**Kick-off: miniature peristaltic pump head**

Our analyser customers meter reagents and waste through soft tubing. They buy a motor themselves and want a small one-channel head to screw onto it. Only the tube may touch the liquid.

**Fits**
- NEMA 17 motor: 22 mm pilot, four M3 threads on a 31 mm square, 5 mm shaft ending 24 mm from the motor face, with a flat 2 mm off the axis and at least 12 mm long.
- Instrument panel: four M3 screws on a 47 mm square.
- Silicone tube, bore 0.64 to 3 mm, wall 0.8 to 1 mm, up to 5 mm outside. No adjustment when the size changes.

**Targets**
- 150 mL/min of water at 400 rpm with the 3 mm bore, against 1.5 bar.
- The line stays shut whenever the motor stops, at any angle.
- Closed: within 75 x 65 mm, and 30 mm ahead of the motor face. At most 70 g.
- Tube changed from the front without tools or loose parts. At most 10 N to open and 30 N to close. The tube must not creep through the head.
- Anything that opens survives a 15 N push at its far edge.
- Indoors, 5 to 35 °C, wiped with water or 70% ethanol.

**Business**
- 10,000 heads a year, works cost no more than 15 euros without motor.
- We have a machine shop, a press shop, a small moulding shop and an assembly bench. Regular suppliers cover die casting, sheet metal, rubber, springs, gears, extrusions, plating and catalogue hardware.

# The design

Positions are in millimetres from the motor's axis. Heights run from the front of the housing (0) to the motor face (21).

**What the tube demands**

1. *The squeeze.* A tube seals when its two walls are pressed to about 0.8 of their thickness. That is a gap of 1.6 mm for 1 mm walls and 1.28 mm for 0.8 mm walls. A fixed track set at 1.6 mm would only just touch two 0.8 mm walls, so it would leak. An adjuster would cure that, but the brief rules out adjustment. The track therefore sits on a sprung block.

2. *The springs.* Two springs of 0.7 mm wire, 5 mm outside, with 5 active coils give 70,000 x 0.7⁴ / (8 x 4.3³ x 5) = 5.3 N/mm each. The 3 x 5 tube pushes the block back 1.7 mm, so each spring is compressed 3.2 mm. Together they press with 34 N. Lips beside the track meet the rollers at a gap of 1.1 mm, which protects thin tubes. Ribs stop the block after 3 mm.

3. *Four rollers.* The line must stay shut at any angle, so one roller must close the tube before the last lets go. Four rollers need more than 90° of track, and I give 96°. Three would need more than 120°. On an 18 mm track radius that ends 16 mm off centre, which leaves almost nothing of a 33.3 mm wide block for a lead-in. With four, the full squeeze ends at 13.4 mm and the track then curves away at R6.

**Opening without loose parts**

4. *Swing in the plane of the base.* A lift-off track is a loose part. A lid that flips forward is blocked: the rotor's discs reach 17.5 mm from the axis, while the lips between them come in to about 17 mm. A bed that swings sideways draws the track out between the discs. It turns on a pin at (-4, -24.5) and opens 117°.

5. *The latch.* Bed and tube push away from the rotor with 34 N, shared about equally by hinge and latch. I design the latch for 25 N. A moulded snap hook would creep under a load that never goes away. A lever of 1.5 mm stainless strip hooks a 3 mm steel pin instead. The hook leans 10°, so the load draws it in. The finger pushes 32 mm from the pivot and the notch sits at 13.5 mm.

6. *The knock on the open bed.* 15 N at 55 mm from the hinge, stopped about 5.5 mm from it, puts 15 x 55 / 5.5 = 150 N on the hinge pin, at the stop's height of about 6. With a bore only through the base's 6 mm there, the edge pressure would be 150/(4 x 6) + 6 x 150 x 10/(4 x 6²) = 69 MPa, which crushes ABS. A knuckle reaching into the bed's leg makes the bore 10 mm long: 150/(4 x 10) + 6 x 150 x 8/(4 x 10²) = 22 MPa. Pushed along the motor's axis at its far corner, the bed bends the pin in its own 5.6 mm seat: 6 x 15 x 60/(4 x 5.6²) = 43 MPa, about where ABS yields. That seat must become deeper.

**Housing and rotor**

7. *Outline.* The panel screws sit 23.5 mm off centre in 6.4 mm counterbores. A 57 mm square leaves 1.8 mm outside them. The base is 8 mm deep; bed and tube holder fill the 13 mm in front.

8. *ABS, not cast aluminium.* The base holds about 11 cm³. In aluminium with the same walls it adds 11 x (2.7 - 1.05) = 18 g and brings the head to 75 g, over the limit. Moulding also gives bosses, counterbores and rotor well in one shot, which the cost aim needs at 10,000 a year.

9. *Rotor carried by the motor's shaft.* Bearings in the head would cost money and fight the motor's own. A blind D bore takes the torque, and its floor on the shaft's end sets the height. A set screw only keeps the rotor on.

10. *Two discs.* One roller can carry 34 / cos 42° = 46 N. Axles held at one end only, in holes 3 mm deep, would load the hole's edge with about 80 MPa. So a cap and a screwed flange hold both ends. Both are PA6-GF30.

11. *Plain rollers.* Eight ball bearings per head would eat into the 15 euros. White acetal rollers, 8 mm across, run on greased 3 mm dowels. At 400 rpm they spin at 400 x 16.5/4 = 1,650 rpm, or 0.26 m/s at the axle.

12. *Tube grip.* The rollers drag the tube toward the outlet. Each leg is pressed into a keyhole slot, 17 mm off centre, where a sprung acetal jaw holds it against the slot's wall. The gap ranges from 2 to 5.5 mm. Slots and jaws sit in a separate holder, because two motor screws and two panel screws lie beneath it.

**How each piece is made**

- Base, bed, holder, spring seats: moulded ABS. Main walls are 2 mm and drafted; pin holes in bed and hinge are reamed after moulding.
- Track block, jaws: moulded acetal. The block is drawn along its travel, so the track has no draft or parting line.
- Rotor body and flange: moulded. The body's set-screw hole is drilled and tapped.
- Rollers: turned in one chucking, so they run true without a seam.
- Lever: blanked from 301 strip, with the pivot hole piloting the outline so that the notch stays true to it.
- Hinge and pivot pins: turned 303, grooved for standard rings.
- Springs: coiled and bent from 301 wire.
- Bought: axles, catch pin, E-rings, screws, M3 insert, tube.

**Order of assembly**

1. Heat-set the insert and press the catch pin into the base.
2. Load jaws and springs into the holder; screw it to the base, which closes the pockets.
3. Press both pins into the bed. Put springs and seats into the block, and press the seats into the bed.
4. Fit lever, ring, latch spring and its screw.
5. Hang the bed on the base and fit the hinge ring.
6. Start the set screw, press the axles into the rotor body, add grease, rollers and flange, and drive two screws.
7. The customer removes the holder, screws the head to motor and panel, refits the holder, pushes the rotor home, tightens its set screw and loads a tube.

**Check against the brief**

| Target | Verdict |
|---|---|
| 75 x 65 mm, 30 mm ahead of motor | Met: 67.3 x 58.6 mm over the lever, 25.5 mm over the rotor |
| 70 g | Met: 57 g |
| Motor and panel fits | Met, with low-head M3 screws: 22.2 mm pilot hole, screw squares of 31 and 47 mm, D bore for 12 mm of flat |
| Tube range without adjustment | To be tested; the gap follows the tube from 1.1 to 2.9 mm |
| 150 mL/min at 400 rpm | To be tested; estimate 0.43 mL x 400 = 172 mL/min |
| 1.5 bar | To be tested; the pinch should open near 3.5 bar |
| Shut at any angle | Track met: 96° against a 90° pitch; seal to be tested with two rollers at 45°, which get only 24 N each |
| No tools or loose parts at a tube change | Met: bed, lever and jaws work by hand and stay on the head |
| Open 10 N, close 30 N | To be tested; estimates 6 N and 21 N |
| No tube creep | To be tested |
| 15 N push on the open bed | Open: 22 MPa at the hinge bore, but 43 MPa in the bed's pin seat; to be deepened, then tested |
| 5 to 35 °C, water and ethanol | To be tested, above all ABS round the pressed pins |
| 15 euros | Not costed, which must be done before release; moulded housings, plain rollers and the motor's own bearings serve it |

**Trade-offs and open points**

- The sprung track is no relief valve. It opens close to the pressure at which the tube balloons, so the instrument must limit the line to 2 bar; whether the customers' instruments do so is still to be asked.
- The motor's shaft sees up to 46 N sideways, 14 mm from its face. That is more than many small steppers are rated for, so the motor must be chosen for it. This stays open until the customers name one rated for it; otherwise the springs' load must fall or the shaft needs support.
- The open bed needs about 50 mm of free space beyond the hinge side and 30 mm beyond the track side.
- With the bed open nothing shuts the tube, so lines must be clamped first or they siphon. We have yet to hear whether the customers can fit clamps.
- The holder must come off to mount the head on motor or panel.

design.py (build123d, millimetres) builds the pieces and their assembly, and ends with product, the parts list, where each made piece names the folder of its shop programs. Its other words: bodies: what moves as one, the first standing still; joins: how the copies of a body hold; joints: a tree, each at 0 in the pose drawn; after: joints that move first; holds_by: the pair that keeps a setting, or hand, or load; loose: taken away before the rest moves; stops: copies that meet at the end of a range; followers: pushed along until they touch; springs: their two ends; order: each copy with the way it comes from, and how far; show: about six seconds of the product at work; stands: false if it is held, hung or bolted down; mounted: what a wall, door or bench holds; tube: a soft hose that may be pinched shut; hosted: borne by the machine named in part_of; part_of: the larger machine; yearly: how many are made in a year; spec: the ratings, loads, sizes and flows of such a product.

FILE: design.py
import math

from build123d import *


# Housing. Base, bed and holder are drawn shut, about the motor's axis; z = 0 is their front.
SIDE, CORNER = 57, 5
EDGE = 4  # radius round the front
SPLIT, BACK = 13, 21  # the base's front and its motor face
WALL, RIB, ROOT = 2, 1.5, 0.5
TAPER, DRAFT = 1, 0.5  # of walls; of ribs and bores
SHUT_OFF = 3  # of the sides of windows, through which the mould's halves shut on each other
PLAY, SLIDE, RUN, PRESS = 0.2, 0.3, 0.15, 0.05  # between mouldings at rest; that slide; of the lever; of press fits

# Base
PANEL_PITCH, PANEL_HOLE, PANEL_BOSS = 47, 4.1, 8.6
MOTOR_PITCH, M3_HOLE, MOTOR_BOSS, PILOT, SEAT_D = 31, 3.4, 7.4, 22.2, 40  # NEMA 17
SCREW_HOLES = [(MOTOR_PITCH, M3_HOLE, 5.8, 2.2), (PANEL_PITCH, PANEL_HOLE, 6.4, 2.6)]  # counterbored for DIN 7984 M3, at the panel with a DIN 433 washer
INSERT_AT, INSERT_D, INSERT_L, INSERT_BOSS, INSERT_HOLE = (-23.5, 0), 6.5, 4, 9, 6.1  # the hot knurl melts into the hole
SMALL_HOLE_AT, SMALL_HOLE = (-11.5, -22.8), 2
KEY_AT, KEY_D, KEY_H = (-16, -23.8), 5, 2  # keys the holder against the open bed
STEP_AT, STEP_SIZE = (-20.6, 21.8), (10.2, 7.6)
EJECTOR_D, EJECTOR_DEEP = 4, 0.1
FLOOR_MARKS = [(-10.7, 23), (15.5, 23), (15.5, -23), (-15.5, -23), *[(x, y) for x in (-23, 23) for y in (-15.5, 15.5)]]
SEAT_MARKS, BED_MARKS = [(-12, 12), (12, 12)], [(13, 22.7), (13, -22.7), (22.3, -22.7)]

# Hinge and latch
LEG_X, LEG_Y, LEG_R = -4, 24.5, 4
HINGE, PIVOT, CATCH = (LEG_X, -LEG_Y), (LEG_X, LEG_Y), (-17.5, LEG_Y)
HINGE_D, PIVOT_D, CATCH_D, CATCH_L, PIN_BOSS = 4, 3, 3, 14, 7.4
HINGE_SEAT, HINGE_BORE, PIN_FOOT, PIN_CHAMFER = 19, HINGE_D + 0.03, 3, 0.3
KNUCKLE_D, KNUCKLE_Z = 7.8, 9  # carries the hinge's bore forward into the bed's leg
LEG_TOP = KNUCKLE_Z - PLAY
PIN_HOLES = [(HINGE, HINGE_D - 0.03), (PIVOT, PIVOT_D - 0.03)]  # reamed
PIN_FLOOR = PIN_FOOT + 0.6 * PIN_CHAMFER  # the pins are pressed home on the drill's cone, which sets the rings' play
HINGE_RING, PIVOT_RING = (3.2, 7, 0.6), (2.3, 6, 0.6)  # DIN 6799: groove, outside, thickness
HINGE_RING_TURN, PIVOT_RING_TURN, RING_LIFT = 165, 70, 0.1
OPEN, LIFT = 117, 15  # swing of bed and lever
OVERTRAVEL = 0.7  # degrees that the bed can go past the click
LEVER_Z, LEVER_T, LEVER_CLEAR = 9.5, 1.5, 1
TAIL = [(20.1, 3.3), (16.8, 5.6)]  # the end that rests on the bed's wall
LEVER = [  # corners about the pivot (x, y, radius): finger tip, ramp, notch (hooked by 10 degrees, so that the load draws it in), eye, tail
    (-34.8, 4.1, 1.2), (-34.8, 1.3, 1.2), (-23, 1.7, 22), (-14.85, -2.4, 0.4), (-15.6, 1.8, 1.5), (-11.2, 1.8, 1),
    (-10.9, -2, 0.4), (-2.8, -2, 0.8), (0, -4.8, 3.4), (2.7, -2.1, 0.8), (19.9, 2.5, 0.4), (*TAIL[0], 0.4), (*TAIL[1], 0.8)]
POST_AT, POST_D, POST_TOP, POST_SCREW = (20.3, 23), 4, 9.6, (2, 6)
WIRE, COIL_R, COIL_PITCH, COIL_TURNS = 0.8, 2.5, 0.9, 4
LEG_ANGLES, LEG_LENGTHS, HOOK_R, HOOK_LENGTHS = (8.5, 170), (6.4, 8.8), 1.2, (0.1, 3.2)

# Bed and track block
BED_TOP = SPLIT - PLAY
FLARE = 18  # of the legs' inner edges
STOP_X, STOP_Y, GUIDE_Y = 15.3, 16.7, 17.7
# the guide wall's slant stands back from the latch spring's hook, so that the lifted lever reaches its stop
GUIDE = [(27.5, 19.2), (12.5, 19.2), (7.5, 21.8), (LEG_X, 21.8), (LEG_X, 20.3), (7, 20.3), (13.5, STOP_Y), (STOP_X, STOP_Y), (STOP_X, GUIDE_Y), (27.5, GUIDE_Y)]
NOSE_X, NOSE_TOP = 11, 7.5  # low noses on the guide walls lead the block's front
STOP_RIB, STOP_RIB_PITCH = (3.7, 1.3), 5.3
WEB_X = 7.3
TUBE_Z = 7  # the plane of the tube, and of the springs, rails and jaws that work against it
BLOCK_X, BLOCK_W, BLOCK_Z, BLOCK_TRAVEL = (8, 21), 33.3, (2.1, 12.6), 3
RAIL, RAIL_TAIL = (2, 5), 2.2  # section; how far the rails run on behind the block
TRACK_X, TRACK_R, TRACK_W = -1.6, 18, 7.8  # pushed back by -TRACK_X, the track is concentric and 1.5 off the rollers
TRACK_ARC, RUN_OUT_R = 96, 6  # of full squeeze; beyond it the track curves away from the rollers
LIP = 1.1  # the least gap: the rollers meet the lips before they crush a thin tube
SEAT_X, SEAT_Y, SEAT_R, SEAT_WALL = 24.4, 12, 2.1, 1.1
BLOCK_STOP = BLOCK_X[1] + BLOCK_TRAVEL  # ribs and seats end here
SEATS = [(SEAT_X, SEAT_Y), (SEAT_X, -SEAT_Y)]
SOCKET_TOP = 4.3  # under the springs the seats are full rings
TONGUE_Z, TONGUE_T, TONGUE_W, TONGUE_END = 9.6, 1.1, 7, -5.3
BLOCK_HOLES, BLOCK_HOLE_D = [(14.6, y, BLOCK_Z[1]) for _, y in SEATS], 3.7
BLOCK_HOLE_DEEP, BLOCK_HOLE_TAPER = 1, 20  # they end above the track
SPRING_X = 15.3
BLOCK_SPRING = {"wire": 0.7, "outer": 5, "active_coils": 5, "free_length": 10.2, "fitted_length": BLOCK_STOP - SPRING_X}

# Tube and its holder
TUBE_D, TUBE_BORE = 5, 3
HOLDER_X, HOLDER_R = -10.5, 18.5
TUBE_Y, TUBE_SLOT, TUBE_MOUTH, MOUTH_SLOPE = 17, 5.7, 4, 25
CORE_INNER, CORE_L = (-19.8, 7.5, -13, 12.8), 11.6
SHUT_STOP, OPEN_STOP = 2.1, (0.15, 1)  # how far they stand out of the holder's face
LEVER_ROOM_Y = 21.2
SCREW_SEAT, SCREW_L, SCREW_HEAD_HOLE = 4.5, 16, 6
JAW_Y, JAW_T, JAW_TRAVEL, JAW_NOTCH = (8, 18.1), 4, 3.5, 0.3  # for tubes of 2.2 to 5
FIN_T, FIN_H, TAB_L, TAB_H = 2, 1.2, 3, 3  # the lead-in and the thumb tab stand out of the holder's front
JAW_SPRING_Y, JAW_SEAT, JAW_OPEN = JAW_Y[0] - JAW_TRAVEL, 15, 3.2  # the tube holds each jaw back by JAW_OPEN
JAW_SPRING = {"wire": 0.35, "outer": 3.5, "active_coils": 10, "free_length": 14, "fitted_length": JAW_SEAT - JAW_OPEN - JAW_SPRING_Y}

# Rotor; z = 0 is the cap's face
ROTOR_D, DISC_T, ROTOR_GAP, ROTOR_TURN = 35, 3.5, 12, 90
ROTOR_H = 2 * DISC_T + ROTOR_GAP
ROTOR_Z = -2.2  # in the housing: each disc clears the block's lips by 0.8
SHAFT_D, SHAFT_L, SHAFT_FLAT = 5, 24, 2  # the D shaft of a NEMA 17 motor
BORE_SEAT, BORE_FLAT, FIT = 5, 12, 0.05  # the shaft fits the bore's seat and the flange
BORE_FLOOR = BACK - SHAFT_L - ROTOR_Z  # pushed home on the shaft's end, the rotor stands at its height
CROWN_D, CROWN_H = 10, RIB - BORE_FLOOR  # closes the bore
HUB_D, LOBE_W, SPIGOT = 12, 5.4, 1
HUB_TOP = DISC_T + ROTOR_GAP + SPIGOT
AXLE_D, AXLE_L, AXLE_PRESS, AXLE_ROOM = 3, 16, 0.03, 0.15  # pressed home in the cap; the flange's holes take up the mouldings' scatter
AXLE_DEEP = (AXLE_L - ROTOR_GAP) / 2
ROLLER_D, ROLLER_CIRCLE, ROLLERS = 8, 12.5, 4
ROLLER_L, ROLLER_BORE, ROLLER_CHAMFER = ROTOR_GAP - 0.3, AXLE_D + 0.1, 0.3
REACH = ROLLER_CIRCLE + ROLLER_D / 2
ROTOR_SCREW, ROTOR_SCREW_HEAD, ROTOR_SCREW_R, ROTOR_SCREW_SUNK = (1.6, 6), (2.5, 0.8), 4.6, 1.2
SET_ANGLE, SET_Z, SET_L, SET_BOSS = -45, 6.5, 8, 6  # between two rollers, and clear of the screws' holes
SET_R = SHAFT_FLAT + SET_L

UP = (Align.CENTER, Align.CENTER, Align.MIN)


def level(z):
    return Plane.XY.offset(z)


def envelope(inset=0):
    """The rounded front of the housing, or the room inside it."""
    with BuildPart() as body:
        with BuildSketch(level(SPLIT)):
            RectangleRounded(SIDE - 2 * inset, SIDE - 2 * inset, CORNER - inset)
        extrude(amount=inset - SPLIT, taper=TAPER)
        fillet(body.edges().group_by(Axis.Z)[0], EDGE - inset)
    return body.part


def reamed(d, floor):
    """A reamed hole down to floor, which ends in the drill's point."""
    with BuildPart() as hole:
        with BuildSketch(Plane.XZ):
            Polygon((0, floor - 0.3 * d), (d / 2, floor), (d / 2, BACK), (0, BACK), align=None)
        revolve(axis=Axis.Z)
    return hole.part


def base_blank():
    """The base as moulded, the hinge's bore still small."""
    floor = SPLIT + WALL
    with BuildPart() as base:
        with BuildSketch(level(SPLIT)):
            RectangleRounded(SIDE, SIDE, CORNER)
        extrude(amount=BACK - SPLIT, taper=TAPER)
        with BuildSketch(level(BACK)):
            RectangleRounded(SIDE - 2 * WALL, SIDE - 2 * WALL, CORNER - WALL)
        extrude(amount=floor - BACK, taper=TAPER, mode=Mode.SUBTRACT)
        fillet(base.faces().filter_by(Plane.XY).sort_by(Axis.Z)[1].edges(), ROOT)
        with BuildSketch(level(floor)), Locations(STEP_AT):
            Rectangle(*STEP_SIZE)  # step in the floor
        extrude(amount=-0.5, mode=Mode.SUBTRACT)
        # motor seat and bosses
        for places, d in (([(0, 0)], SEAT_D), (GridLocations(MOTOR_PITCH, MOTOR_PITCH, 2, 2).locations, MOTOR_BOSS),
                          (GridLocations(PANEL_PITCH, PANEL_PITCH, 2, 2).locations, PANEL_BOSS), ([INSERT_AT], INSERT_BOSS), ([CATCH], PIN_BOSS)):
            with BuildSketch(level(SPLIT + 1)), Locations(*places):
                Circle(d / 2)
            extrude(amount=BACK - SPLIT - 1, taper=TAPER)
        # hinge boss, with a notch in the rim to slide the ring on
        with BuildSketch(level(floor)), Locations(HINGE):
            Circle(PIN_BOSS / 2)
            Rectangle(3, 6, align=(Align.CENTER, Align.MIN))
        extrude(amount=HINGE_SEAT - floor, taper=TAPER)
        with Locations((LEG_X, -SIDE / 2, HINGE_SEAT)):
            Box(8, 6, WALL, align=UP, mode=Mode.SUBTRACT)
        # the holder's key, the hinge's knuckle and the rotor well
        for at, d, height in ((KEY_AT, KEY_D, KEY_H), (HINGE, KNUCKLE_D, SPLIT - KNUCKLE_Z)):
            with BuildSketch(level(SPLIT)), Locations(at):
                Circle(d / 2)
            extrude(amount=-height, taper=TAPER)
        with BuildSketch(level(SPLIT)):
            Circle(SEAT_D / 2 - WALL)
        extrude(amount=BACK - SPLIT - WALL, taper=TAPER, mode=Mode.SUBTRACT)
        # holes for the motor, the panel, the pins and the insert
        for pitch, d, head, sunk in SCREW_HOLES:
            for across, depth in ((d, BACK), (head, -sunk)):
                with BuildSketch(level(SPLIT + sunk)), GridLocations(pitch, pitch, 2, 2):
                    Circle(across / 2)
                extrude(amount=depth, taper=-DRAFT, mode=Mode.SUBTRACT)
        for at, d, z in ((HINGE, HINGE_D - 0.5, KNUCKLE_Z), (INSERT_AT, M3_HOLE, SPLIT), (INSERT_AT, INSERT_HOLE, BACK - INSERT_L)):
            with BuildSketch(level(z)), Locations(at):
                Circle(d / 2)
        extrude(amount=BACK, taper=-DRAFT, mode=Mode.SUBTRACT)
        for at, d in (((0, 0), PILOT), (CATCH, CATCH_D - PRESS), (SMALL_HOLE_AT, SMALL_HOLE)):
            with Locations((*at, BACK)):
                Hole(d / 2)
        # ejector marks
        for z, marks in ((floor, FLOOR_MARKS), (BACK, SEAT_MARKS)):
            with BuildSketch(level(z)), Locations(*marks):
                Circle(EJECTOR_D / 2)
        extrude(amount=-EJECTOR_DEEP, mode=Mode.SUBTRACT)
    return base.part


def make_base():
    with BuildPart() as base:
        add(base_blank())
        with Locations((*HINGE, HINGE_SEAT)):
            Hole(HINGE_BORE / 2)  # reamed
    return base.part


def bed_body():
    """The bed before it is hollowed: two round-ended legs and a mouth that clears the rotor."""
    flare = Vector(1, 0).rotate(Axis.Z, 90 - FLARE)
    foot = Vector(PIVOT) - flare * LEG_R
    mouth = flare * foot.dot(flare)
    with BuildPart() as body:
        with BuildSketch(level(SPLIT)):
            with BuildLine():
                arc = TangentArc((mouth.length, 0), mouth, tangent=(0, 1))
                leg = Line(mouth, foot)
                end = TangentArc(foot, (LEG_X, SIDE / 2), tangent=leg % 1)
                Polyline(end @ 1, (SIDE / 2, SIDE / 2), (SIDE / 2, 0), arc @ 0)
            make_face()
            mirror(about=Plane.XZ)
        extrude(amount=-SPLIT, taper=TAPER)
        add(envelope(), mode=Mode.INTERSECT)
        split(bisect_by=level(BED_TOP), keep=Keep.BOTTOM)
    return body.part


def bed_windows():
    """Where the bed's walls are lowered."""
    along = (Vector(TAIL[1]) - TAIL[0]).normalized()
    tail = [Vector(PIVOT) + p + along.rotate(Axis.Z, 90) * LEVER_CLEAR * math.tan(math.radians(SHUT_OFF)) for p in TAIL]
    with BuildPart() as windows:
        # under the lever; the wall's slanted end stops the tail
        with BuildSketch(level(LEVER_Z - LEVER_CLEAR)):
            Polygon(tail[0] - along * 3, tail[1], (LEG_X, 31), (LEG_X, 26), (8, 26), align=None)
            with Locations(PIVOT):
                Circle(LEG_R + 0.6, mode=Mode.SUBTRACT)
        extrude(amount=5, taper=-SHUT_OFF)
        with BuildSketch(level(LEVER_Z - 0.1)), Locations(PIVOT):
            Circle(LEG_R + 0.8)
        extrude(amount=5, taper=-SHUT_OFF)
        # under the base's knuckle
        with BuildSketch(level(LEG_TOP)), Locations(HINGE):
            Polygon((4.5, -5), (4.5, 0), (2.3, 5.5), (-5, 5.5), (-5, -5), align=None)
        extrude(amount=5, taper=-SHUT_OFF)
    return windows.part


def bed_blank():
    """The bed as moulded, the holes for its two pins still small."""
    body, rise = bed_body(), BED_TOP - WALL
    with BuildPart() as bed:
        add(body)
        add(envelope(WALL), mode=Mode.SUBTRACT)
        # guide walls, whose steps stop the block, and the bosses of both pins
        with BuildSketch(level(WALL)):
            Polygon(*GUIDE, align=None)
            mirror(about=Plane.XZ)
        extrude(amount=rise, taper=DRAFT)
        with BuildSketch(level(WALL)):
            Polygon((NOSE_X, STOP_Y - 0.05), (STOP_X - 1, STOP_Y + 0.05), (NOSE_X, 19), align=None)
            mirror(about=Plane.XZ)
        extrude(amount=NOSE_TOP - WALL, taper=DRAFT)
        with BuildSketch(level(1)), Locations(PIVOT):
            Circle(LEG_R + 0.3)
        extrude(amount=BED_TOP - 1, taper=DRAFT)
        with BuildSketch(level(1)), Locations(HINGE):
            Circle(LEG_R + 0.3)
            Polygon((0, 0), (0, -LEG_R), (8, -LEG_R), (8, -2), (3.5, 1.5), align=None)  # backs the wall where the open bed stops
        extrude(amount=LEG_TOP - 1, taper=DRAFT)
        # ribs behind the block, and the round spring seats
        with BuildSketch(level(WALL)), Locations((BLOCK_STOP, 0)), GridLocations(0, STOP_RIB_PITCH, 1, 3):
            SlotOverall(*STOP_RIB, align=(Align.MIN, Align.CENTER))
        extrude(amount=rise - PLAY, taper=DRAFT)
        with BuildSketch(level(WALL)), Locations(*SEATS):
            Circle(SEAT_R + SEAT_WALL)
        extrude(amount=rise - PLAY, taper=DRAFT)
        with BuildSketch(level(SOCKET_TOP)), Locations((BLOCK_STOP, 0)), GridLocations(0, 2 * SEAT_Y, 1, 2):
            Rectangle(4, 7, align=(Align.MAX, Align.CENTER))
        extrude(amount=rise, taper=-DRAFT, mode=Mode.SUBTRACT)
        with BuildSketch(level(WALL)), Locations(POST_AT):
            Circle(POST_D / 2)
        extrude(amount=POST_TOP - WALL, taper=DRAFT)
        # web behind the guide wall, where the lifted lever stops
        with BuildSketch(level(WALL)), Locations((WEB_X, LEG_Y)):
            Rectangle(RIB, 6.5)
        extrude(amount=LEVER_Z - PLAY - WALL, taper=DRAFT)
        add(body, mode=Mode.INTERSECT)
        add(bed_windows(), mode=Mode.SUBTRACT)
        # cored holes
        with BuildSketch(level(WALL)), Locations(*SEATS):
            Circle(SEAT_R)
        extrude(amount=SOCKET_TOP - WALL, mode=Mode.SUBTRACT)
        with BuildSketch(level(SOCKET_TOP)), Locations(*SEATS):
            Circle(SEAT_R + PRESS / 2)
        extrude(amount=rise, taper=-DRAFT, mode=Mode.SUBTRACT)
        with BuildSketch(level(PIN_FOOT - 0.5)):
            for at, d in ((HINGE, HINGE_D - 1.2), (PIVOT, PIVOT_D - 1.2), (POST_AT, 1.45)):
                with Locations(at):
                    Circle(d / 2)
        extrude(amount=SPLIT, taper=-TAPER, mode=Mode.SUBTRACT)
        # ejector marks
        with BuildSketch(level(WALL)), Locations(*BED_MARKS):
            Circle(1.4)
        extrude(amount=-EJECTOR_DEEP, mode=Mode.SUBTRACT)
    return bed.part


def make_bed():
    with BuildPart() as bed:
        add(bed_blank())
        for at, d in PIN_HOLES:
            with Locations(at):
                add(reamed(d, PIN_FLOOR), mode=Mode.SUBTRACT)
    return bed.part


def block_pockets():
    """From the block's back: coring, and on each side room for a spring, the seat's tongue over it and the seat's ring under it."""
    back, (low, top) = BLOCK_X[1], BLOCK_Z
    with BuildPart() as pockets:
        with BuildSketch(Plane.YZ.offset(back)), Locations((0, (low + top) / 2)):
            RectangleRounded(13, top - low - 2 * WALL, 1)
        extrude(amount=TRACK_X + TRACK_R + WALL - back, taper=TAPER)
        for width, z0, z1, end in ((BLOCK_SPRING["outer"], SOCKET_TOP, TONGUE_Z + PLAY, SPRING_X),
                                   (TONGUE_W, TONGUE_Z - PLAY / 2, TONGUE_Z + TONGUE_T + SLIDE / 2, SPRING_X + 0.5),
                                   (2 * (SEAT_R + SEAT_WALL), 0, SOCKET_TOP + PLAY, back - BLOCK_TRAVEL)):
            with BuildSketch(Plane.YZ.offset(back)), Locations((0, (z0 + z1) / 2)), GridLocations(2 * SEAT_Y, 0, 2, 1):
                Rectangle(width + 2 * PLAY, z1 - z0)
            extrude(amount=end - back, taper=DRAFT)
    return pockets.part


def make_track_block():
    (front, back), (low, top) = BLOCK_X, BLOCK_Z
    rear, half = Plane.YZ.offset(back), TRACK_W / 2
    with BuildPart() as block:
        with BuildSketch(rear), Locations((0, (low + top) / 2)):
            Rectangle(BLOCK_W, top - low)
        extrude(amount=front - back, taper=DRAFT)
        # rails that run on the guide walls and stop at their steps
        for end in (STOP_X, back + RAIL_TAIL):
            with BuildSketch(rear), Locations((0, TUBE_Z)), GridLocations(2 * GUIDE_Y - PLAY - RAIL[0], 0, 2, 1):
                Rectangle(*RAIL)
            extrude(amount=end - back, taper=DRAFT)
        # two lips that keep the tube on the track; the upper one is bevelled to clear the rotor's flange
        with BuildSketch(Plane.XZ), Locations((TRACK_X, 0)):
            Polygon((0, 0), (TRACK_R - LIP, 0), (TRACK_R - LIP, top - 0.5), (TRACK_R - LIP + 2, top + 0.5), (0, top + 0.5), align=None)
        revolve(axis=Axis((TRACK_X, 0, 0), (0, 0, 1)), mode=Mode.SUBTRACT)
        # the track between them, with a lead-in and a run-out
        with BuildLine(level(TUBE_Z)) as path:
            arc = CenterArc((TRACK_X, 0), TRACK_R, -TRACK_ARC / 2, TRACK_ARC)
            JernArc(arc @ 1, arc % 1, RUN_OUT_R, -60)
            JernArc(arc @ 0, -(arc % 0), RUN_OUT_R, 60)
        with BuildSketch(Plane.XZ), Locations((TRACK_X + TRACK_R, TUBE_Z)):
            Polygon((0, -half), (0, half), (-3, half + 0.6), (-3, -half - 0.6), align=None)
        sweep(path=path.wire(), mode=Mode.SUBTRACT)
        add(block_pockets(), mode=Mode.SUBTRACT)
        with BuildSketch(*[Plane(at) for at in BLOCK_HOLES]):
            Circle(BLOCK_HOLE_D / 2)
        extrude(amount=-BLOCK_HOLE_DEEP, taper=BLOCK_HOLE_TAPER, mode=Mode.SUBTRACT)
    return block.part


def make_spring_seat():
    """Pressed dry into a round seat of the bed, and prised out with the block: a flat for the spring, and a tongue that holds the block down."""
    flat = BLOCK_STOP - SEAT_X
    with BuildPart() as seat:
        with Locations((0, 0, WALL)):
            Cylinder(SEAT_R + PRESS / 2, TONGUE_Z + TONGUE_T - WALL, align=UP)
        chamfer(seat.edges().sort_by(Axis.Z)[0], 0.4)
        with Locations((flat, 0, SOCKET_TOP)):
            Box(4, 6, SPLIT, align=(Align.MAX, Align.CENTER, Align.MIN), mode=Mode.SUBTRACT)
        with BuildSketch(level(TONGUE_Z)):
            Polygon((flat, 0), (flat, 2.6), (-3, TONGUE_W / 2), (TONGUE_END, TONGUE_W / 2), (TONGUE_END, 0), align=None)
            mirror(about=Plane.XZ)
        extrude(amount=TONGUE_T)
    return seat.part


def tube_slots():
    """Two keyhole slots for the tube, flared at the outer face. The mouth slopes to its throat from the front and from the seat."""
    outside, throat, slope = Plane.YZ.offset(-SIDE / 2), TUBE_MOUTH / 2, math.tan(math.radians(MOUTH_SLOPE))
    ledge = Vector(TUBE_SLOT / 2, 0).rotate(Axis.Z, -MOUTH_SLOPE)
    side = [(throat + (WALL + 1) * slope, -TUBE_Z - 1), (throat, WALL - TUBE_Z), (throat, ledge.Y - (ledge.X - throat) / slope), (ledge.X, ledge.Y)]
    with BuildPart() as slots:
        with BuildSketch(outside), Locations((TUBE_Y, TUBE_Z), (-TUBE_Y, TUBE_Z)):
            Circle(TUBE_SLOT / 2)
            Polygon(*side, *[(-y, z) for y, z in side[::-1]], align=None)
        extrude(amount=HOLDER_X + 1 + SIDE / 2, taper=DRAFT)
        with Locations(outside), Locations((TUBE_Y, TUBE_Z), (-TUBE_Y, TUBE_Z)):
            Cone(TUBE_SLOT / 2 + 0.9, TUBE_SLOT / 2 - 0.6, 1.5, align=UP)
    return slots.part


def holder_body():
    """The holder before it is hollowed."""
    with BuildPart() as body:
        with BuildSketch(level(SPLIT)):
            with Locations((HOLDER_X, 0)):
                Rectangle(SIDE, SIDE + 2, align=(Align.MAX, Align.CENTER))
            with Locations((HOLDER_X, LEG_Y)):
                Rectangle(2 * SHUT_STOP, 3)
            with Locations((HOLDER_X, -SIDE / 2)):  # a land that lies along the open bed's wall
                near, far = OPEN_STOP
                Polygon((0, 0), (near, 0), (far, (far - near) * math.tan(math.radians(180 - OPEN))), (far, 3.5), (0, 3.5 + far), align=None)
            Circle(HOLDER_R, mode=Mode.SUBTRACT)
        extrude(amount=-SPLIT, taper=TAPER)
        add(envelope(), mode=Mode.INTERSECT)
    return body.part


def holder_windows():
    """Where the holder's back is lowered."""
    with BuildPart() as windows:
        # room for the lever
        with BuildSketch(level(LEVER_Z - LEVER_T)), Locations((0, LEVER_ROOM_Y)):
            Rectangle(2 * SIDE, 10, align=(Align.CENTER, Align.MIN))
        # the open stop ends level with the bed's leg, so that it loads the hinge pin where that is held on both sides
        with BuildSketch(level(LEG_TOP)), Locations((HOLDER_X - 0.5, -SIDE / 2)):
            Rectangle(3, 10, align=(Align.MIN, Align.CENTER))
        extrude(amount=SPLIT, taper=-SHUT_OFF)
    return windows.part


def make_tube_holder():
    x0, y0, x1, y1 = CORE_INNER
    with BuildPart() as holder:
        add(holder_body())
        # coring on both sides of each tube slot
        with BuildSketch(level(SPLIT)):
            Polygon((x0, y0), (x1, y0), (x1, y1), (x0, y1), align=None)
            Circle(HOLDER_R + RIB, mode=Mode.SUBTRACT)
            with Locations((KEY_AT[0] + (KEY_D + PLAY) / 2, KEY_AT[1])):  # one takes the base's key, the other the catch pin's end
                SlotOverall(CORE_L, KEY_D + PLAY, align=(Align.MAX, Align.CENTER))
            mirror(about=Plane.XZ)
        extrude(amount=WALL - SPLIT, taper=TAPER, mode=Mode.SUBTRACT)
        add(holder_windows(), mode=Mode.SUBTRACT)
        # pockets for the jaws; in the front, a slot for the fin, and a window that the tab passes only when the jaw is drawn back
        for width, end, depth, taper in ((JAW_T, JAW_Y[1], SPLIT, -DRAFT), (FIN_T, JAW_Y[1], -WALL, DRAFT), (JAW_T, JAW_Y[0] - JAW_OPEN + TAB_L + SLIDE / 2, -WALL, DRAFT)):
            with BuildSketch(level(WALL)):
                with Locations((INSERT_AT[0], JAW_SPRING_Y)):
                    Rectangle(width + SLIDE, end - JAW_SPRING_Y, align=(Align.CENTER, Align.MIN))
                mirror(about=Plane.XZ)
            extrude(amount=depth, taper=taper, mode=Mode.SUBTRACT)
        add(tube_slots(), mode=Mode.SUBTRACT)
        # counterbored screw hole
        for d, depth in ((M3_HOLE, SPLIT), (SCREW_HEAD_HOLE, -SCREW_SEAT)):
            with BuildSketch(level(SCREW_SEAT)), Locations(INSERT_AT):
                Circle(d / 2)
            extrude(amount=depth, taper=-TAPER, mode=Mode.SUBTRACT)
    return holder.part


def make_jaw():
    """A slider with a lead-in of 27 degrees, a V notch for the tube and a slot for its spring. Its thumb tab overhangs the holder's slot, and keeps it in."""
    (back, face), low, top = JAW_Y, WALL + SLIDE / 2, SPLIT - SLIDE / 2
    with BuildPart() as jaw:
        with BuildSketch(Plane.YZ):
            Polygon((back, -FIN_H), (face - JAW_TRAVEL, -FIN_H), (face, TUBE_Z - 1.4), (face - JAW_NOTCH, TUBE_Z),
                    (face, TUBE_Z + 1.4), (face, top), (back, top), align=None)
            with Locations((JAW_SEAT, TUBE_Z)):
                Rectangle(face - back, JAW_SPRING["outer"] + PLAY, align=(Align.MAX, Align.CENTER), mode=Mode.SUBTRACT)
        extrude(amount=JAW_T / 2, both=True)
        with Locations((0, 0, low)), GridLocations(JAW_T + FIN_T, 0, 2, 1):
            Box(JAW_T, SIDE, SPLIT, align=(Align.CENTER, Align.MIN, Align.MAX), mode=Mode.SUBTRACT)
        with BuildSketch(Plane.YZ) as tab:
            with Locations((back, -SLIDE / 2)):
                Rectangle(TAB_L, TAB_H, align=(Align.MIN, Align.MAX))
            fillet(tab.vertices().group_by(Axis.Y)[0], 0.6)
        extrude(amount=JAW_T / 2, both=True)
    return jaw.part


def make_lever():
    with BuildPart() as lever:
        with BuildSketch():
            with BuildLine():
                FilletPolyline([p[:2] for p in LEVER], radius=[p[2] for p in LEVER], close=True)
            make_face()
            Circle((PIVOT_D + RUN) / 2, mode=Mode.SUBTRACT)
        extrude(amount=LEVER_T)
    return lever.part


def latch_wire():
    """Centre line of the torsion spring: wall leg, coils, lever leg, and a hook round the tail's edge."""
    first, last = LEG_ANGLES
    rise = COIL_PITCH * (COIL_TURNS + (last - first) / 360)
    top = LEVER_Z + LEVER_T / 2 - HOOK_R
    start = Vector(0, -COIL_R, top - rise).rotate(Axis.Z, first)
    with BuildLine() as path:
        Line(start - Vector(LEG_LENGTHS[0], 0).rotate(Axis.Z, first), start)
        add(Edge.make_helix(COIL_PITCH, rise, COIL_R, (0, 0, top - rise)).rotate(Axis.Z, first - 90))
        leg = PolarLine(Vector(0, -COIL_R, top).rotate(Axis.Z, last), LEG_LENGTHS[1], direction=Vector(1, 0).rotate(Axis.Z, last))
        inward = (leg % 1).rotate(Axis.Z, 90)
        knee = TangentArc(leg @ 1, leg @ 1 + (leg % 1 + inward) * HOOK_R, tangent=leg % 1)
        under = Line(knee @ 1, knee @ 1 + inward * HOOK_LENGTHS[0])
        hook = TangentArc(under @ 1, under @ 1 + (0, 0, 2 * HOOK_R), tangent=inward)
        Line(hook @ 1, hook @ 1 - inward * HOOK_LENGTHS[1])
    return path.wire()


def make_latch_spring():
    path = latch_wire()
    with BuildPart() as spring:
        with BuildSketch(Plane(path @ 0, z_dir=path % 0)):
            Circle(WIRE / 2)
        sweep(path=path)
    return spring.part


def pin_sizes(d, ring, seat):
    """Diameter, groove and length of a pin of the bed, with its ring on seat."""
    start = seat + RING_LIFT - PIN_FOOT
    return d, ring[0], start, start + ring[2] + 0.05, start + ring[2] + 1


HINGE_PIN, PIVOT_PIN = pin_sizes(HINGE_D - 0.02, HINGE_RING, HINGE_SEAT), pin_sizes(PIVOT_D, PIVOT_RING, LEVER_Z + LEVER_T)


def grooved_pin(d, groove, start, end, length):  # its foot is knurled, and drawn smooth
    with BuildPart() as pin:
        Cylinder(d / 2, length, align=UP)
        chamfer(pin.edges().filter_by(GeomType.CIRCLE), PIN_CHAMFER)
        with BuildSketch(level(start)):
            Circle(d)
            Circle(groove / 2, mode=Mode.SUBTRACT)
        extrude(amount=end - start, mode=Mode.SUBTRACT)
    return pin.part


def make_hinge_pin():
    return grooved_pin(*HINGE_PIN)


def make_pivot_pin():
    return grooved_pin(*PIVOT_PIN)


def hub_outline(grow=0):
    """The hub's end, with lobes for the two screws and the set screw; it keys the flange one way round."""
    with BuildSketch() as hub:
        Circle(HUB_D / 2 + grow)
        SlotCenterToCenter(2 * ROTOR_SCREW_R, LOBE_W + 2 * grow)
        Rectangle(SET_R + grow, SET_BOSS + 2 * grow, rotation=SET_ANGLE, align=(Align.MIN, Align.CENTER))
    return hub.sketch


def rotor_blank():
    """The rotor body as moulded: cap and hub, with a blind D bore that takes the torque."""
    with BuildPart() as blank:
        with BuildSketch(level(DISC_T)):
            Circle(ROTOR_D / 2)
        extrude(amount=-DISC_T, taper=DRAFT)
        chamfer(blank.edges().sort_by(Axis.Z)[0], 1.5)
        with BuildSketch():
            Circle(CROWN_D / 2 + CROWN_H / 2)
        extrude(amount=-CROWN_H, taper=30)
        with BuildSketch(level(DISC_T)):
            add(hub_outline(0.1))
        extrude(amount=HUB_TOP - DISC_T, taper=DRAFT)
        # the bore: a straight seat at its floor, then drafted, and round beyond the shaft's flat
        with BuildSketch(level(BORE_FLOOR + BORE_SEAT)) as seat:
            Circle((SHAFT_D + FIT) / 2)
            with PolarLocations(SHAFT_FLAT + FIT / 2, 1, SET_ANGLE):
                Rectangle(1, SHAFT_D, align=(Align.MIN, Align.CENTER), mode=Mode.SUBTRACT)
        extrude(amount=-BORE_SEAT, mode=Mode.SUBTRACT)
        extrude(seat.sketch, amount=BORE_FLAT - BORE_SEAT, taper=-DRAFT, mode=Mode.SUBTRACT)
        with BuildSketch(level(BORE_FLOOR + BORE_FLAT)):
            Circle((SHAFT_D + PLAY) / 2)
        extrude(amount=HUB_TOP, taper=-DRAFT, mode=Mode.SUBTRACT)
        with Locations(level(HUB_TOP)), PolarLocations(ROTOR_SCREW_R, 2):
            Hole(0.85 * ROTOR_SCREW[0] / 2, ROTOR_SCREW[1])
        with Locations(level(DISC_T)), PolarLocations(ROLLER_CIRCLE, ROLLERS):
            Hole((AXLE_D - AXLE_PRESS) / 2, AXLE_DEEP)
    return blank.part


def make_rotor_body():
    with BuildPart() as rotor:
        add(rotor_blank())
        with BuildSketch(Plane.YZ.rotated((0, 0, SET_ANGLE))), Locations((0, SET_Z)):
            Circle(1.5)  # M3
        extrude(amount=SET_R + 1, mode=Mode.SUBTRACT)
    return rotor.part


def make_rotor_flange():
    with BuildPart() as flange:
        with BuildSketch():
            Circle(ROTOR_D / 2)
        extrude(amount=DISC_T, taper=DRAFT)
        with BuildSketch(level(DISC_T)):  # shallow recess round the bore
            Circle(HUB_D / 2)
            RectangleRounded(17.4, 5, 1.5)
        extrude(amount=-0.15, mode=Mode.SUBTRACT)
        with Locations(level(DISC_T)):
            Hole((SHAFT_D + FIT) / 2)
            with PolarLocations(ROTOR_SCREW_R, 2):
                CounterBoreHole((ROTOR_SCREW[0] + PLAY) / 2, (ROTOR_SCREW_HEAD[0] + PLAY) / 2, ROTOR_SCREW_SUNK)
        # seats for the hub and the axles
        with BuildSketch():
            add(hub_outline(FIT))
        extrude(amount=SPIGOT, mode=Mode.SUBTRACT)
        with BuildSketch(), PolarLocations(ROLLER_CIRCLE, ROLLERS):
            Circle((AXLE_D + AXLE_ROOM) / 2)
        extrude(amount=AXLE_DEEP + PLAY, mode=Mode.SUBTRACT)
    return flange.part


def make_roller():
    with BuildPart() as roller:
        Cylinder(ROLLER_D / 2, ROLLER_L, align=UP)
        chamfer(roller.edges().filter_by(GeomType.CIRCLE), ROLLER_CHAMFER)
        Hole(ROLLER_BORE / 2)
    return roller.part


def coil_spring(outer, wire, fitted_length, **_):  # drawn as a tube of its fitted length
    with BuildPart() as spring:
        Cylinder(outer / 2, fitted_length, align=UP)
        Hole(outer / 2 - wire)
    return spring.part


def make_block_spring():
    return coil_spring(**BLOCK_SPRING)


def make_jaw_spring():
    return coil_spring(**JAW_SPRING)


# Bought parts
def dowel(d, length):  # the catch pin's knurl stands 0.1 proud, and is left off
    with BuildPart() as pin:
        Cylinder(d / 2, length, align=UP)
        chamfer(pin.edges().filter_by(GeomType.CIRCLE), d / 10)
    return pin.part


def e_ring(groove, outside, thickness, mouth):
    with BuildPart() as ring:
        with BuildSketch():
            Circle(outside / 2)
            Circle(groove / 2, mode=Mode.SUBTRACT)
            Polygon((0, 0.4 * groove), (0, -0.4 * groove), (0.35 * groove, -0.4 * groove), (outside / 2, -mouth / 2),
                    (outside / 2, mouth / 2), (0.35 * groove, 0.4 * groove), align=None, mode=Mode.SUBTRACT)
            with PolarLocations(0.55 * groove, 2, start_angle=130, angular_range=200):
                RectangleRounded(0.45 * groove, 0.45 * groove, 0.3, mode=Mode.SUBTRACT)
        extrude(amount=thickness)
    return ring.part


def cross_screw(d, length, head, height, washer=0):
    with BuildPart() as screw:
        Cylinder(head / 2, height, align=UP)
        fillet(screw.edges().sort_by(Axis.Z)[-1], 0.45 * height)
        if washer:
            Cylinder(washer / 2, 0.5, align=UP)
        with BuildSketch(level(height)):
            Rectangle(0.55 * head, 0.16 * head)
            Rectangle(0.16 * head, 0.55 * head)
        extrude(amount=-0.55 * height, mode=Mode.SUBTRACT)
        with BuildSketch():
            Circle(d / 2)
        extrude(amount=-length)
        chamfer(screw.edges().sort_by(Axis.Z)[0], 0.12 * d)
    return screw.part


def make_set_screw():
    with BuildPart() as screw:
        with BuildSketch():
            Circle(1.5)
        extrude(amount=-SET_L)
        chamfer(screw.edges().sort_by(Axis.Z)[0], 0.35)
        with BuildSketch():
            RegularPolygon(0.75, 6, major_radius=False)
        extrude(amount=-2, mode=Mode.SUBTRACT)
    return screw.part


def make_insert():
    with BuildPart() as insert:
        with BuildSketch():
            Circle(INSERT_D / 2)
            with PolarLocations(INSERT_D / 2, 24):
                Rectangle(0.45, 0.45, rotation=45, mode=Mode.SUBTRACT)
        extrude(amount=-INSERT_L)
        CounterSinkHole(1.5, 1.8, counter_sink_angle=90)
    return insert.part


def make_tube():
    """The user's tube: in at one slot, round the rollers and out at the other."""
    # drawn round and cut short of its barbs, though it lies taut on the rollers and is flattened by the track and dented by the jaws
    loop = REACH + TUBE_D / 2
    lean = 2 * math.degrees(math.atan2(loop - TUBE_Y, -HOLDER_X))
    with BuildPart() as tube:
        with BuildLine():
            wrap = CenterArc((0, 0), loop, -90 - lean, 180 + 2 * lean)
            for end, side in ((wrap @ 0, -1), (wrap @ 1, 1)):
                TangentArc((HOLDER_X, side * TUBE_Y), end, tangent=(1, 0))
                Line((HOLDER_X, side * TUBE_Y), (-SIDE / 2 - 1, side * TUBE_Y))
        with BuildSketch(Plane.YZ.offset(-SIDE / 2 - 1)), Locations((TUBE_Y, 0)):
            Circle(TUBE_D / 2)
            Circle(TUBE_BORE / 2, mode=Mode.SUBTRACT)
        sweep()
    return tube.part

HEAD = Pos(Z=CROWN_H - ROTOR_Z)
BED = HEAD * Pos(HINGE) * Rot(Z=-OPEN) * Pos(HINGE).inverse()
ROTOR = Pos(Z=CROWN_H) * Rot(Z=ROTOR_TURN)
AXLES = [ROTOR * place for place in PolarLocations(ROLLER_CIRCLE, ROLLERS)]
SIDES = [HEAD * Pos(INSERT_AT) * Rot(Z=turn) for turn in (0, 180)]

if __name__ == "__main__":
    seat, block_spring, jaw, jaw_spring, roller = make_spring_seat(), make_block_spring(), make_jaw(), make_jaw_spring(), make_roller()
    axle, rotor_screw = dowel(AXLE_D, AXLE_L), cross_screw(*ROTOR_SCREW, *ROTOR_SCREW_HEAD)
    assembly = Compound(children=[
        HEAD * make_base(),  # Base-1
        HEAD * Pos(*INSERT_AT, BACK) * make_insert(),  # Insert-1
        HEAD * Pos(*CATCH, BACK - CATCH_L) * dowel(CATCH_D, CATCH_L),  # Catch pin-1
        HEAD * make_tube_holder(),  # Tube holder-1
        HEAD * Pos(*INSERT_AT, SCREW_SEAT) * Rot(X=180) * cross_screw(3, SCREW_L, 5.6, 2.4),  # Holder screw-1
        *[side * Pos(Y=-JAW_OPEN) * jaw for side in SIDES],  # Jaw
        *[side * Pos(0, JAW_SPRING_Y, TUBE_Z) * Rot(X=-90) * jaw_spring for side in SIDES],  # Jaw spring
        BED * make_bed(),  # Bed-1
        BED * Pos(*HINGE, PIN_FOOT) * make_hinge_pin(),  # Hinge pin-1
        HEAD * Pos(*HINGE, HINGE_SEAT + RING_LIFT) * Rot(Z=HINGE_RING_TURN) * e_ring(*HINGE_RING, mouth=5.8),  # Hinge ring-1
        BED * make_track_block(),  # Track block-1
        *[BED * Pos(at) * seat for at in SEATS],  # Spring seat
        *[BED * Pos(SPRING_X, y, TUBE_Z) * Rot(Y=90) * block_spring for y in (SEAT_Y, -SEAT_Y)],  # Block spring
        BED * Pos(*PIVOT, PIN_FOOT) * make_pivot_pin(),  # Pivot pin-1
        BED * Pos(*PIVOT, LEVER_Z) * make_lever(),  # Lever-1
        BED * Pos(*PIVOT, LEVER_Z + LEVER_T + RING_LIFT) * Rot(Z=PIVOT_RING_TURN) * e_ring(*PIVOT_RING, mouth=2.6),  # Pivot ring-1
        BED * Pos(POST_AT) * make_latch_spring(),  # Latch spring-1
        BED * Pos(*POST_AT, POST_TOP) * cross_screw(*POST_SCREW, 3.4, 1.7, washer=5),  # Spring screw-1
        ROTOR * make_rotor_body(),  # Rotor body-1
        ROTOR * Pos(Z=DISC_T + ROTOR_GAP) * make_rotor_flange(),  # Rotor flange-1
        *[place * Pos(Z=(ROTOR_H - AXLE_L) / 2) * axle for place in AXLES],  # Axle
        *[place * Pos(Z=(ROTOR_H - ROLLER_L) / 2) * roller for place in AXLES],  # Roller
        *[ROTOR * place * Pos(Z=ROTOR_H - ROTOR_SCREW_SUNK) * rotor_screw for place in PolarLocations(ROTOR_SCREW_R, 2)],  # Rotor screw
        ROTOR * Rot(Z=SET_ANGLE) * Pos(SET_R, 0, SET_Z) * Rot(Y=90) * make_set_screw(),  # Set screw-1
        HEAD * Pos(Z=TUBE_Z) * make_tube(),  # Tube-1
    ])


def at(place, *point):
    """A point of a placed piece, in the product's frame."""
    return list((place * Pos(*point)).position)


def way(angle):
    return list(Vector(1, 0).rotate(Axis.Z, angle))


def copies(name, count):
    return [f"{name}-{n + 1}" for n in range(count)]


def made(name, material, finish, **more):
    return {name: {"folder": name.lower().replace(" ", "_"), "material": material, "finish": finish, **more}}


Z, DOWN = [0, 0, 1], [0, 0, -1]
BACKWARD = way(-OPEN)  # the way that the block yields
ROTOR_PIECES = ["Rotor body-1", "Rotor flange-1", *copies("Axle", 4), *copies("Rotor screw", 2), "Set screw-1"]
LEVER_TIP = at(BED * Pos(PIVOT), -32, 2.7, LEVER_Z + LEVER_T / 2)
WALL_LEG_TIP, HOOK_CROWN = latch_wire() @ 0, latch_wire().order_edges()[-2] @ 0.5  # the latch spring bears on the guide wall and on the tail's inner edge
BED_CORNER = at(BED, SIDE / 2, 20, 8)
JAW_TAB = at(SIDES[0], 0, JAW_Y[0] + TAB_L / 2 - JAW_OPEN, 0.5 - TAB_H)
TUBE_LOOP = at(HEAD, REACH + TUBE_D - 0.5, 0, TUBE_Z)

product = {
    "name": "Miniature peristaltic pump head",
    "yearly": 10000,
    "part_of": "peristaltic pump with a NEMA 17 stepper motor",
    "pieces": {
        **made("Base", "ABS", "black plastic"),
        **made("Bed", "ABS", "black plastic"),
        **made("Tube holder", "ABS", "black plastic"),
        **made("Spring seat", "ABS", "black plastic"),
        **made("Track block", "acetal (POM)", "black plastic"),
        **made("Jaw", "acetal (POM)", "black plastic"),
        **made("Rotor body", "PA6-GF30", "black plastic"),
        **made("Rotor flange", "PA6-GF30", "black plastic"),
        **made("Roller", "acetal (POM)", "white plastic"),
        **made("Lever", "stainless spring steel 301", "stainless steel"),  # half-hard strip
        **made("Hinge pin", "stainless steel 303", "stainless steel"),
        **made("Pivot pin", "stainless steel 303", "stainless steel"),
        **made("Latch spring", "stainless spring steel 301", "stainless steel", flexible=True),
        **made("Block spring", "stainless spring steel 301", "stainless steel"),
        **made("Jaw spring", "stainless spring steel 301", "stainless steel"),
        "Tube": {"bought": f"silicone pump tube {TUBE_BORE} x {TUBE_D}, 55 Shore A", "material": "silicone", "finish": "white rubber", "tube": TUBE_D, "grams": 1.7},
        "Insert": {"bought": "knurled heat-set insert M3 x 4, 6.5 across", "material": "brass C360", "finish": "brass", "grams": 0.8,
                   "threads": [{"male": False, "d": 3, "pitch": 0.5, "from": [0, 0, 0], "to": [0, 0, -INSERT_L]}]},
        "Spring screw": {"bought": "washer-head screw for plastics {} x {}, cross recess".format(*POST_SCREW), "material": "stainless steel 304", "finish": "stainless steel", "grams": 0.3,
                         "threads": [{"male": True, "d": POST_SCREW[0], "pitch": -0.8, "from": [0, 0, 0], "to": [0, 0, -POST_SCREW[1]]}]},
        "Holder screw": {"bought": f"ISO7045 M3x{SCREW_L}", "finish": "stainless steel"},
        "Set screw": {"bought": f"ISO4026 M3x{SET_L} with locking patch", "finish": "stainless steel"},  # bears on the flat of the motor's shaft
        "Catch pin": {"bought": f"half-knurled pin {CATCH_D} x {CATCH_L}, stainless", "material": "stainless steel 303", "finish": "stainless steel", "grams": 0.8},
        "Axle": {"bought": f"ISO2338 {AXLE_D}x{AXLE_L}", "finish": "stainless steel"},  # greased
        "Rotor screw": {"bought": "small-head screw for plastics {} x {}, cross recess".format(*ROTOR_SCREW), "material": "stainless steel 304", "finish": "stainless steel", "grams": 0.1,
                        "threads": [{"male": True, "d": ROTOR_SCREW[0], "pitch": -0.6, "from": [0, 0, 0], "to": [0, 0, -ROTOR_SCREW[1]]}]},
        "Hinge ring": {"bought": f"DIN6799 {HINGE_RING[0]}", "finish": "stainless steel"},
        "Pivot ring": {"bought": f"DIN6799 {PIVOT_RING[0]}", "finish": "stainless steel"},
    },
    "bodies": {
        "base": ["Base-1"],
        "bed": ["Bed-1", "Hinge pin-1", "Hinge ring-1", "Pivot pin-1", "Pivot ring-1", "Spring screw-1", "Latch spring-1",
                *copies("Spring seat", 2), *copies("Block spring", 2)],
        "lever": ["Lever-1"],
        "block": ["Track block-1"],
        "jaw 1": ["Jaw-1"],
        "jaw 2": ["Jaw-2"],
        "tube": ["Tube-1"],
        "rotor": ROTOR_PIECES,
        **{f"roller {n + 1}": [f"Roller-{n + 1}"] for n in range(ROLLERS)},
    },
    "joins": [["Insert-1", "Base-1", "press"], ["Catch pin-1", "Base-1", "press"], ["Hinge pin-1", "Bed-1", "press"], ["Pivot pin-1", "Bed-1", "press"],
              ["Hinge ring-1", "Hinge pin-1", "snap"], ["Pivot ring-1", "Pivot pin-1", "snap"],
              *[[seat, "Bed-1", "press"] for seat in copies("Spring seat", 2)],
              *[[axle, "Rotor body-1", "press"] for axle in copies("Axle", ROLLERS)]],
    "joints": [
        # the latch holds the bed only when shut; open, it swings freely
        {"name": "bed", "type": "hinge", "on": "base", "moves": "bed", "at": at(HEAD, *HINGE, SPLIT), "axis": Z, "range": [0, OPEN + OVERTRAVEL], "holds_by": ["Lever-1", "Catch pin-1"]},
        {"name": "latch", "type": "hinge", "on": "bed", "moves": "lever", "at": at(BED, *PIVOT, LEVER_Z), "axis": DOWN, "range": [0, LIFT], "after": {"bed": OPEN}},
        {"name": "block", "type": "slide", "on": "bed", "moves": "block", "at": at(BED, BLOCK_X[1], 0, TUBE_Z), "axis": BACKWARD, "range": [0, BLOCK_TRAVEL]},
        *[{"name": f"jaw {n + 1}", "type": "slide", "on": "base", "moves": f"jaw {n + 1}", "at": at(SIDES[n], 0, JAW_Y[0], TUBE_Z), "axis": [0, inward, 0],
           "range": [-JAW_OPEN, JAW_TRAVEL - JAW_OPEN]} for n, inward in enumerate((-1, 1))],
        # the tube is stretched and peeled out leg by leg, with the bed open
        {"name": "tube", "type": "slide", "on": "base", "moves": "tube", "at": at(HEAD, 0, 0, TUBE_Z), "axis": DOWN, "range": [0, 15], "loose": True},
        {"name": "rotor", "type": "hinge", "on": "base", "moves": "rotor", "at": at(ROTOR, 0, 0, ROTOR_H), "axis": Z, "hosted": True},
        *[{"name": f"roller {n + 1}", "type": "hinge", "on": "rotor", "moves": f"roller {n + 1}", "at": at(AXLES[n], 0, 0, ROTOR_H / 2), "axis": Z} for n in range(ROLLERS)],
    ],
    "stops": [
        *[{"joint": "bed", "at": end, "between": ["Bed-1", "Tube holder-1"]} for end in (0, OPEN + OVERTRAVEL)],
        *[{"joint": "latch", "at": end, "between": ["Lever-1", "Bed-1"]} for end in (0, LIFT)],
        *[{"joint": "block", "at": end, "between": ["Track block-1", "Bed-1"]} for end in (0, BLOCK_TRAVEL)],
        *[{"joint": f"jaw {n}", "at": end, "between": [f"Jaw-{n}", "Tube holder-1"]} for n in (1, 2) for end in (-JAW_OPEN, JAW_TRAVEL - JAW_OPEN)],
    ],
    "followers": [
        {"joint": "latch", "between": ["Lever-1", "Catch pin-1"], "toward": -1},
        # the block's lips rest on the rollers only without a tube; the flattened 3 x 5 tube holds it 0.5 further back
        {"joint": "block", "between": ["Track block-1", *copies("Roller", ROLLERS)], "toward": -1},
    ],
    "springs": [
        {"copy": "Latch spring-1", "from": ["bed", at(BED * Pos(POST_AT), *WALL_LEG_TIP)], "to": ["lever", at(BED * Pos(POST_AT), *HOOK_CROWN)]},
        *[{"copy": f"Block spring-{n + 1}", "from": ["block", at(BED, SPRING_X, y, TUBE_Z)],
           "to": ["bed", at(BED, BLOCK_STOP, y, TUBE_Z)]} for n, y in enumerate((SEAT_Y, -SEAT_Y))],
        *[{"copy": f"Jaw spring-{n + 1}", "from": ["base", at(side, 0, JAW_SPRING_Y, TUBE_Z)],
           "to": [f"jaw {n + 1}", at(side, 0, JAW_SPRING_Y + JAW_SPRING["fitted_length"], TUBE_Z)]} for n, side in enumerate(SIDES)],
    ],
    "order": [
        {"put": ["Base-1"]},
        {"put": ["Insert-1", "Catch pin-1"], "from": Z, "travel": 15},
        {"group": "holder", "steps": [
            {"put": ["Tube holder-1"]},
            *[step for n in (1, 2) for step in (
                {"group": f"jaw {n}", "steps": [{"put": [f"Jaw-{n}"]}, {"put": [f"Jaw spring-{n}"], "from": [1, 0, 0], "travel": 5}]},
                {"put": [f"@jaw {n}"], "from": Z, "travel": 20})]]},
        {"put": ["@holder"], "from": DOWN, "travel": 15},
        {"put": ["Holder screw-1"], "from": DOWN, "travel": 25},
        {"group": "bed", "steps": [
            {"put": ["Bed-1"]},
            {"put": ["Hinge pin-1", "Pivot pin-1"], "from": Z, "travel": 15},
            {"group": "block", "steps": [
                {"put": ["Track block-1"]},
                {"put": copies("Block spring", 2), "from": BACKWARD, "travel": 12},
                {"put": copies("Spring seat", 2), "from": BACKWARD, "travel": 12}]},
            {"put": ["@block"], "from": Z, "travel": 15},
            {"put": ["Lever-1"], "from": Z, "travel": 10},
            {"put": ["Pivot ring-1"], "from": way(PIVOT_RING_TURN - OPEN + 180), "travel": 8},
            {"put": ["Latch spring-1"], "from": Z, "travel": 10},  # its leg is then sprung under the tail and hooked on
            {"put": ["Spring screw-1"], "from": Z, "travel": 12}]},
        {"put": ["@bed"], "from": DOWN, "travel": 15},
        {"put": ["Hinge ring-1"], "from": way(HINGE_RING_TURN + 180), "travel": 8},
        {"group": "rotor", "steps": [
            {"put": ["Rotor body-1"]},
            {"put": ["Set screw-1"], "from": way(ROTOR_TURN + SET_ANGLE), "travel": 15},
            {"put": copies("Axle", 4), "from": Z, "travel": 15},
            {"put": copies("Roller", 4), "from": Z, "travel": 20},
            {"put": ["Rotor flange-1"], "from": Z, "travel": 10},
            {"put": copies("Rotor screw", 2), "from": Z, "travel": 15}]},
        # the user first screws the motor on, with the holder off, and then fits rotor and tube
        {"put": ["@rotor"], "from": DOWN, "travel": 25},
        {"put": ["Tube-1"], "from": DOWN, "travel": 15},
    ],
    "show": [{"move": {"bed": OPEN}, "seconds": 2},
             {"move": {"rotor": 720, **{f"roller {n + 1}": -720 * REACH / (ROLLER_D / 2) for n in range(ROLLERS)}}, "seconds": 4, "steady": True}],
    "stands": False,
    "mounted": ["Base-1"],
    "spec": {  # 0.43 mL a turn with a 3 mm bore; the block's springs press with 34 N and squeeze its walls by a fifth
        "size": [None, None, 25.5], "grams": 57, "rpm": 500, "bar": 2,
        "mates": [["Base-1", "NEMA 17"]],
        "wetted": ["Tube-1"], "meets": ["water", "ethanol"], "range_c": [0, 40],
        "flows": [{"of": "water", "bar": 2, "bore": TUBE_BORE, "in": at(HEAD, -SIDE / 2, TUBE_Y, TUBE_Z), "out": at(HEAD, -SIDE / 2, -TUBE_Y, TUBE_Z)}],
        "loads": [{"on": "Catch pin-1", "newtons": 25, "way": [1, 0, 0]}, {"joint": "latch", "newtons": 30},
                  {"on": "Bed-1", "newtons": 20, "way": way(-OPEN - 36), "at": BED_CORNER}],  # a finger, against the open stop
        "acts": [
            {"act": "unlatch", "joint": "latch", "from": 0, "to": LIFT, "grip": "Lever-1", "at": LEVER_TIP, "hold": "Base-1",
             "by": ["Latch spring-1", ["Lever-1", "Catch pin-1"]], "curve": [[0, 0], [0.5, 6], [6, 5.5], [11, 2.7], [LIFT, 2.9]], "source": "worked"},
            {"act": "swing bed open", "joint": "bed", "from": OPEN - 8, "to": 0, "grip": "Lever-1", "at": LEVER_TIP, "hold": "Base-1",
             "by": [["Hinge pin-1", "Base-1"]], "curve": [[OPEN - 8, 0.1], [0, 0.1]], "source": "worked"},
            {"act": "pull tube out", "joint": "tube", "from": 0, "to": 15, "grip": "Tube-1", "at": TUBE_LOOP, "hold": "Base-1",
             "by": [["Tube-1", "Jaw-1"], ["Tube-1", "Jaw-2"], ["Tube-1", "Tube holder-1"]], "curve": [[0, 0], [1, 8], [3.4, 30], [6, 5], [7, 0], [15, 0]], "source": "worked"},
            {"act": "draw jaw back", "joint": "jaw 1", "from": -JAW_OPEN, "to": JAW_TRAVEL - JAW_OPEN, "grip": "Jaw-1", "at": JAW_TAB, "hold": "Base-1",
             "by": ["Jaw spring-1"], "curve": [[-JAW_OPEN, 2.3], [JAW_TRAVEL - JAW_OPEN, 4.6]], "source": "worked"},
            {"act": "press tube in", "joint": "tube", "from": 15, "to": 0, "grip": "Tube-1", "at": TUBE_LOOP, "hold": "Base-1",
             "by": [["Tube-1", "Jaw-1"], ["Tube-1", "Jaw-2"], ["Tube-1", "Tube holder-1"]], "curve": [[15, 0], [10, 0], [7, 8], [4, 30], [1, 3], [0, 2]], "source": "worked"},
            {"act": "close bed until it clicks", "joint": "bed", "from": 0, "to": OPEN, "grip": "Bed-1", "at": BED_CORNER, "hold": "Base-1",
             "by": [*copies("Block spring", 2), "Latch spring-1", ["Lever-1", "Catch pin-1"], "flattening of the tube"],
             "curve": [[0, 0.1], [OPEN - 13, 0.1], [OPEN - 6, 9], [OPEN - 3, 16], [OPEN - 0.5, 21], [OPEN, 18]], "source": "worked"},
        ],
    },
}
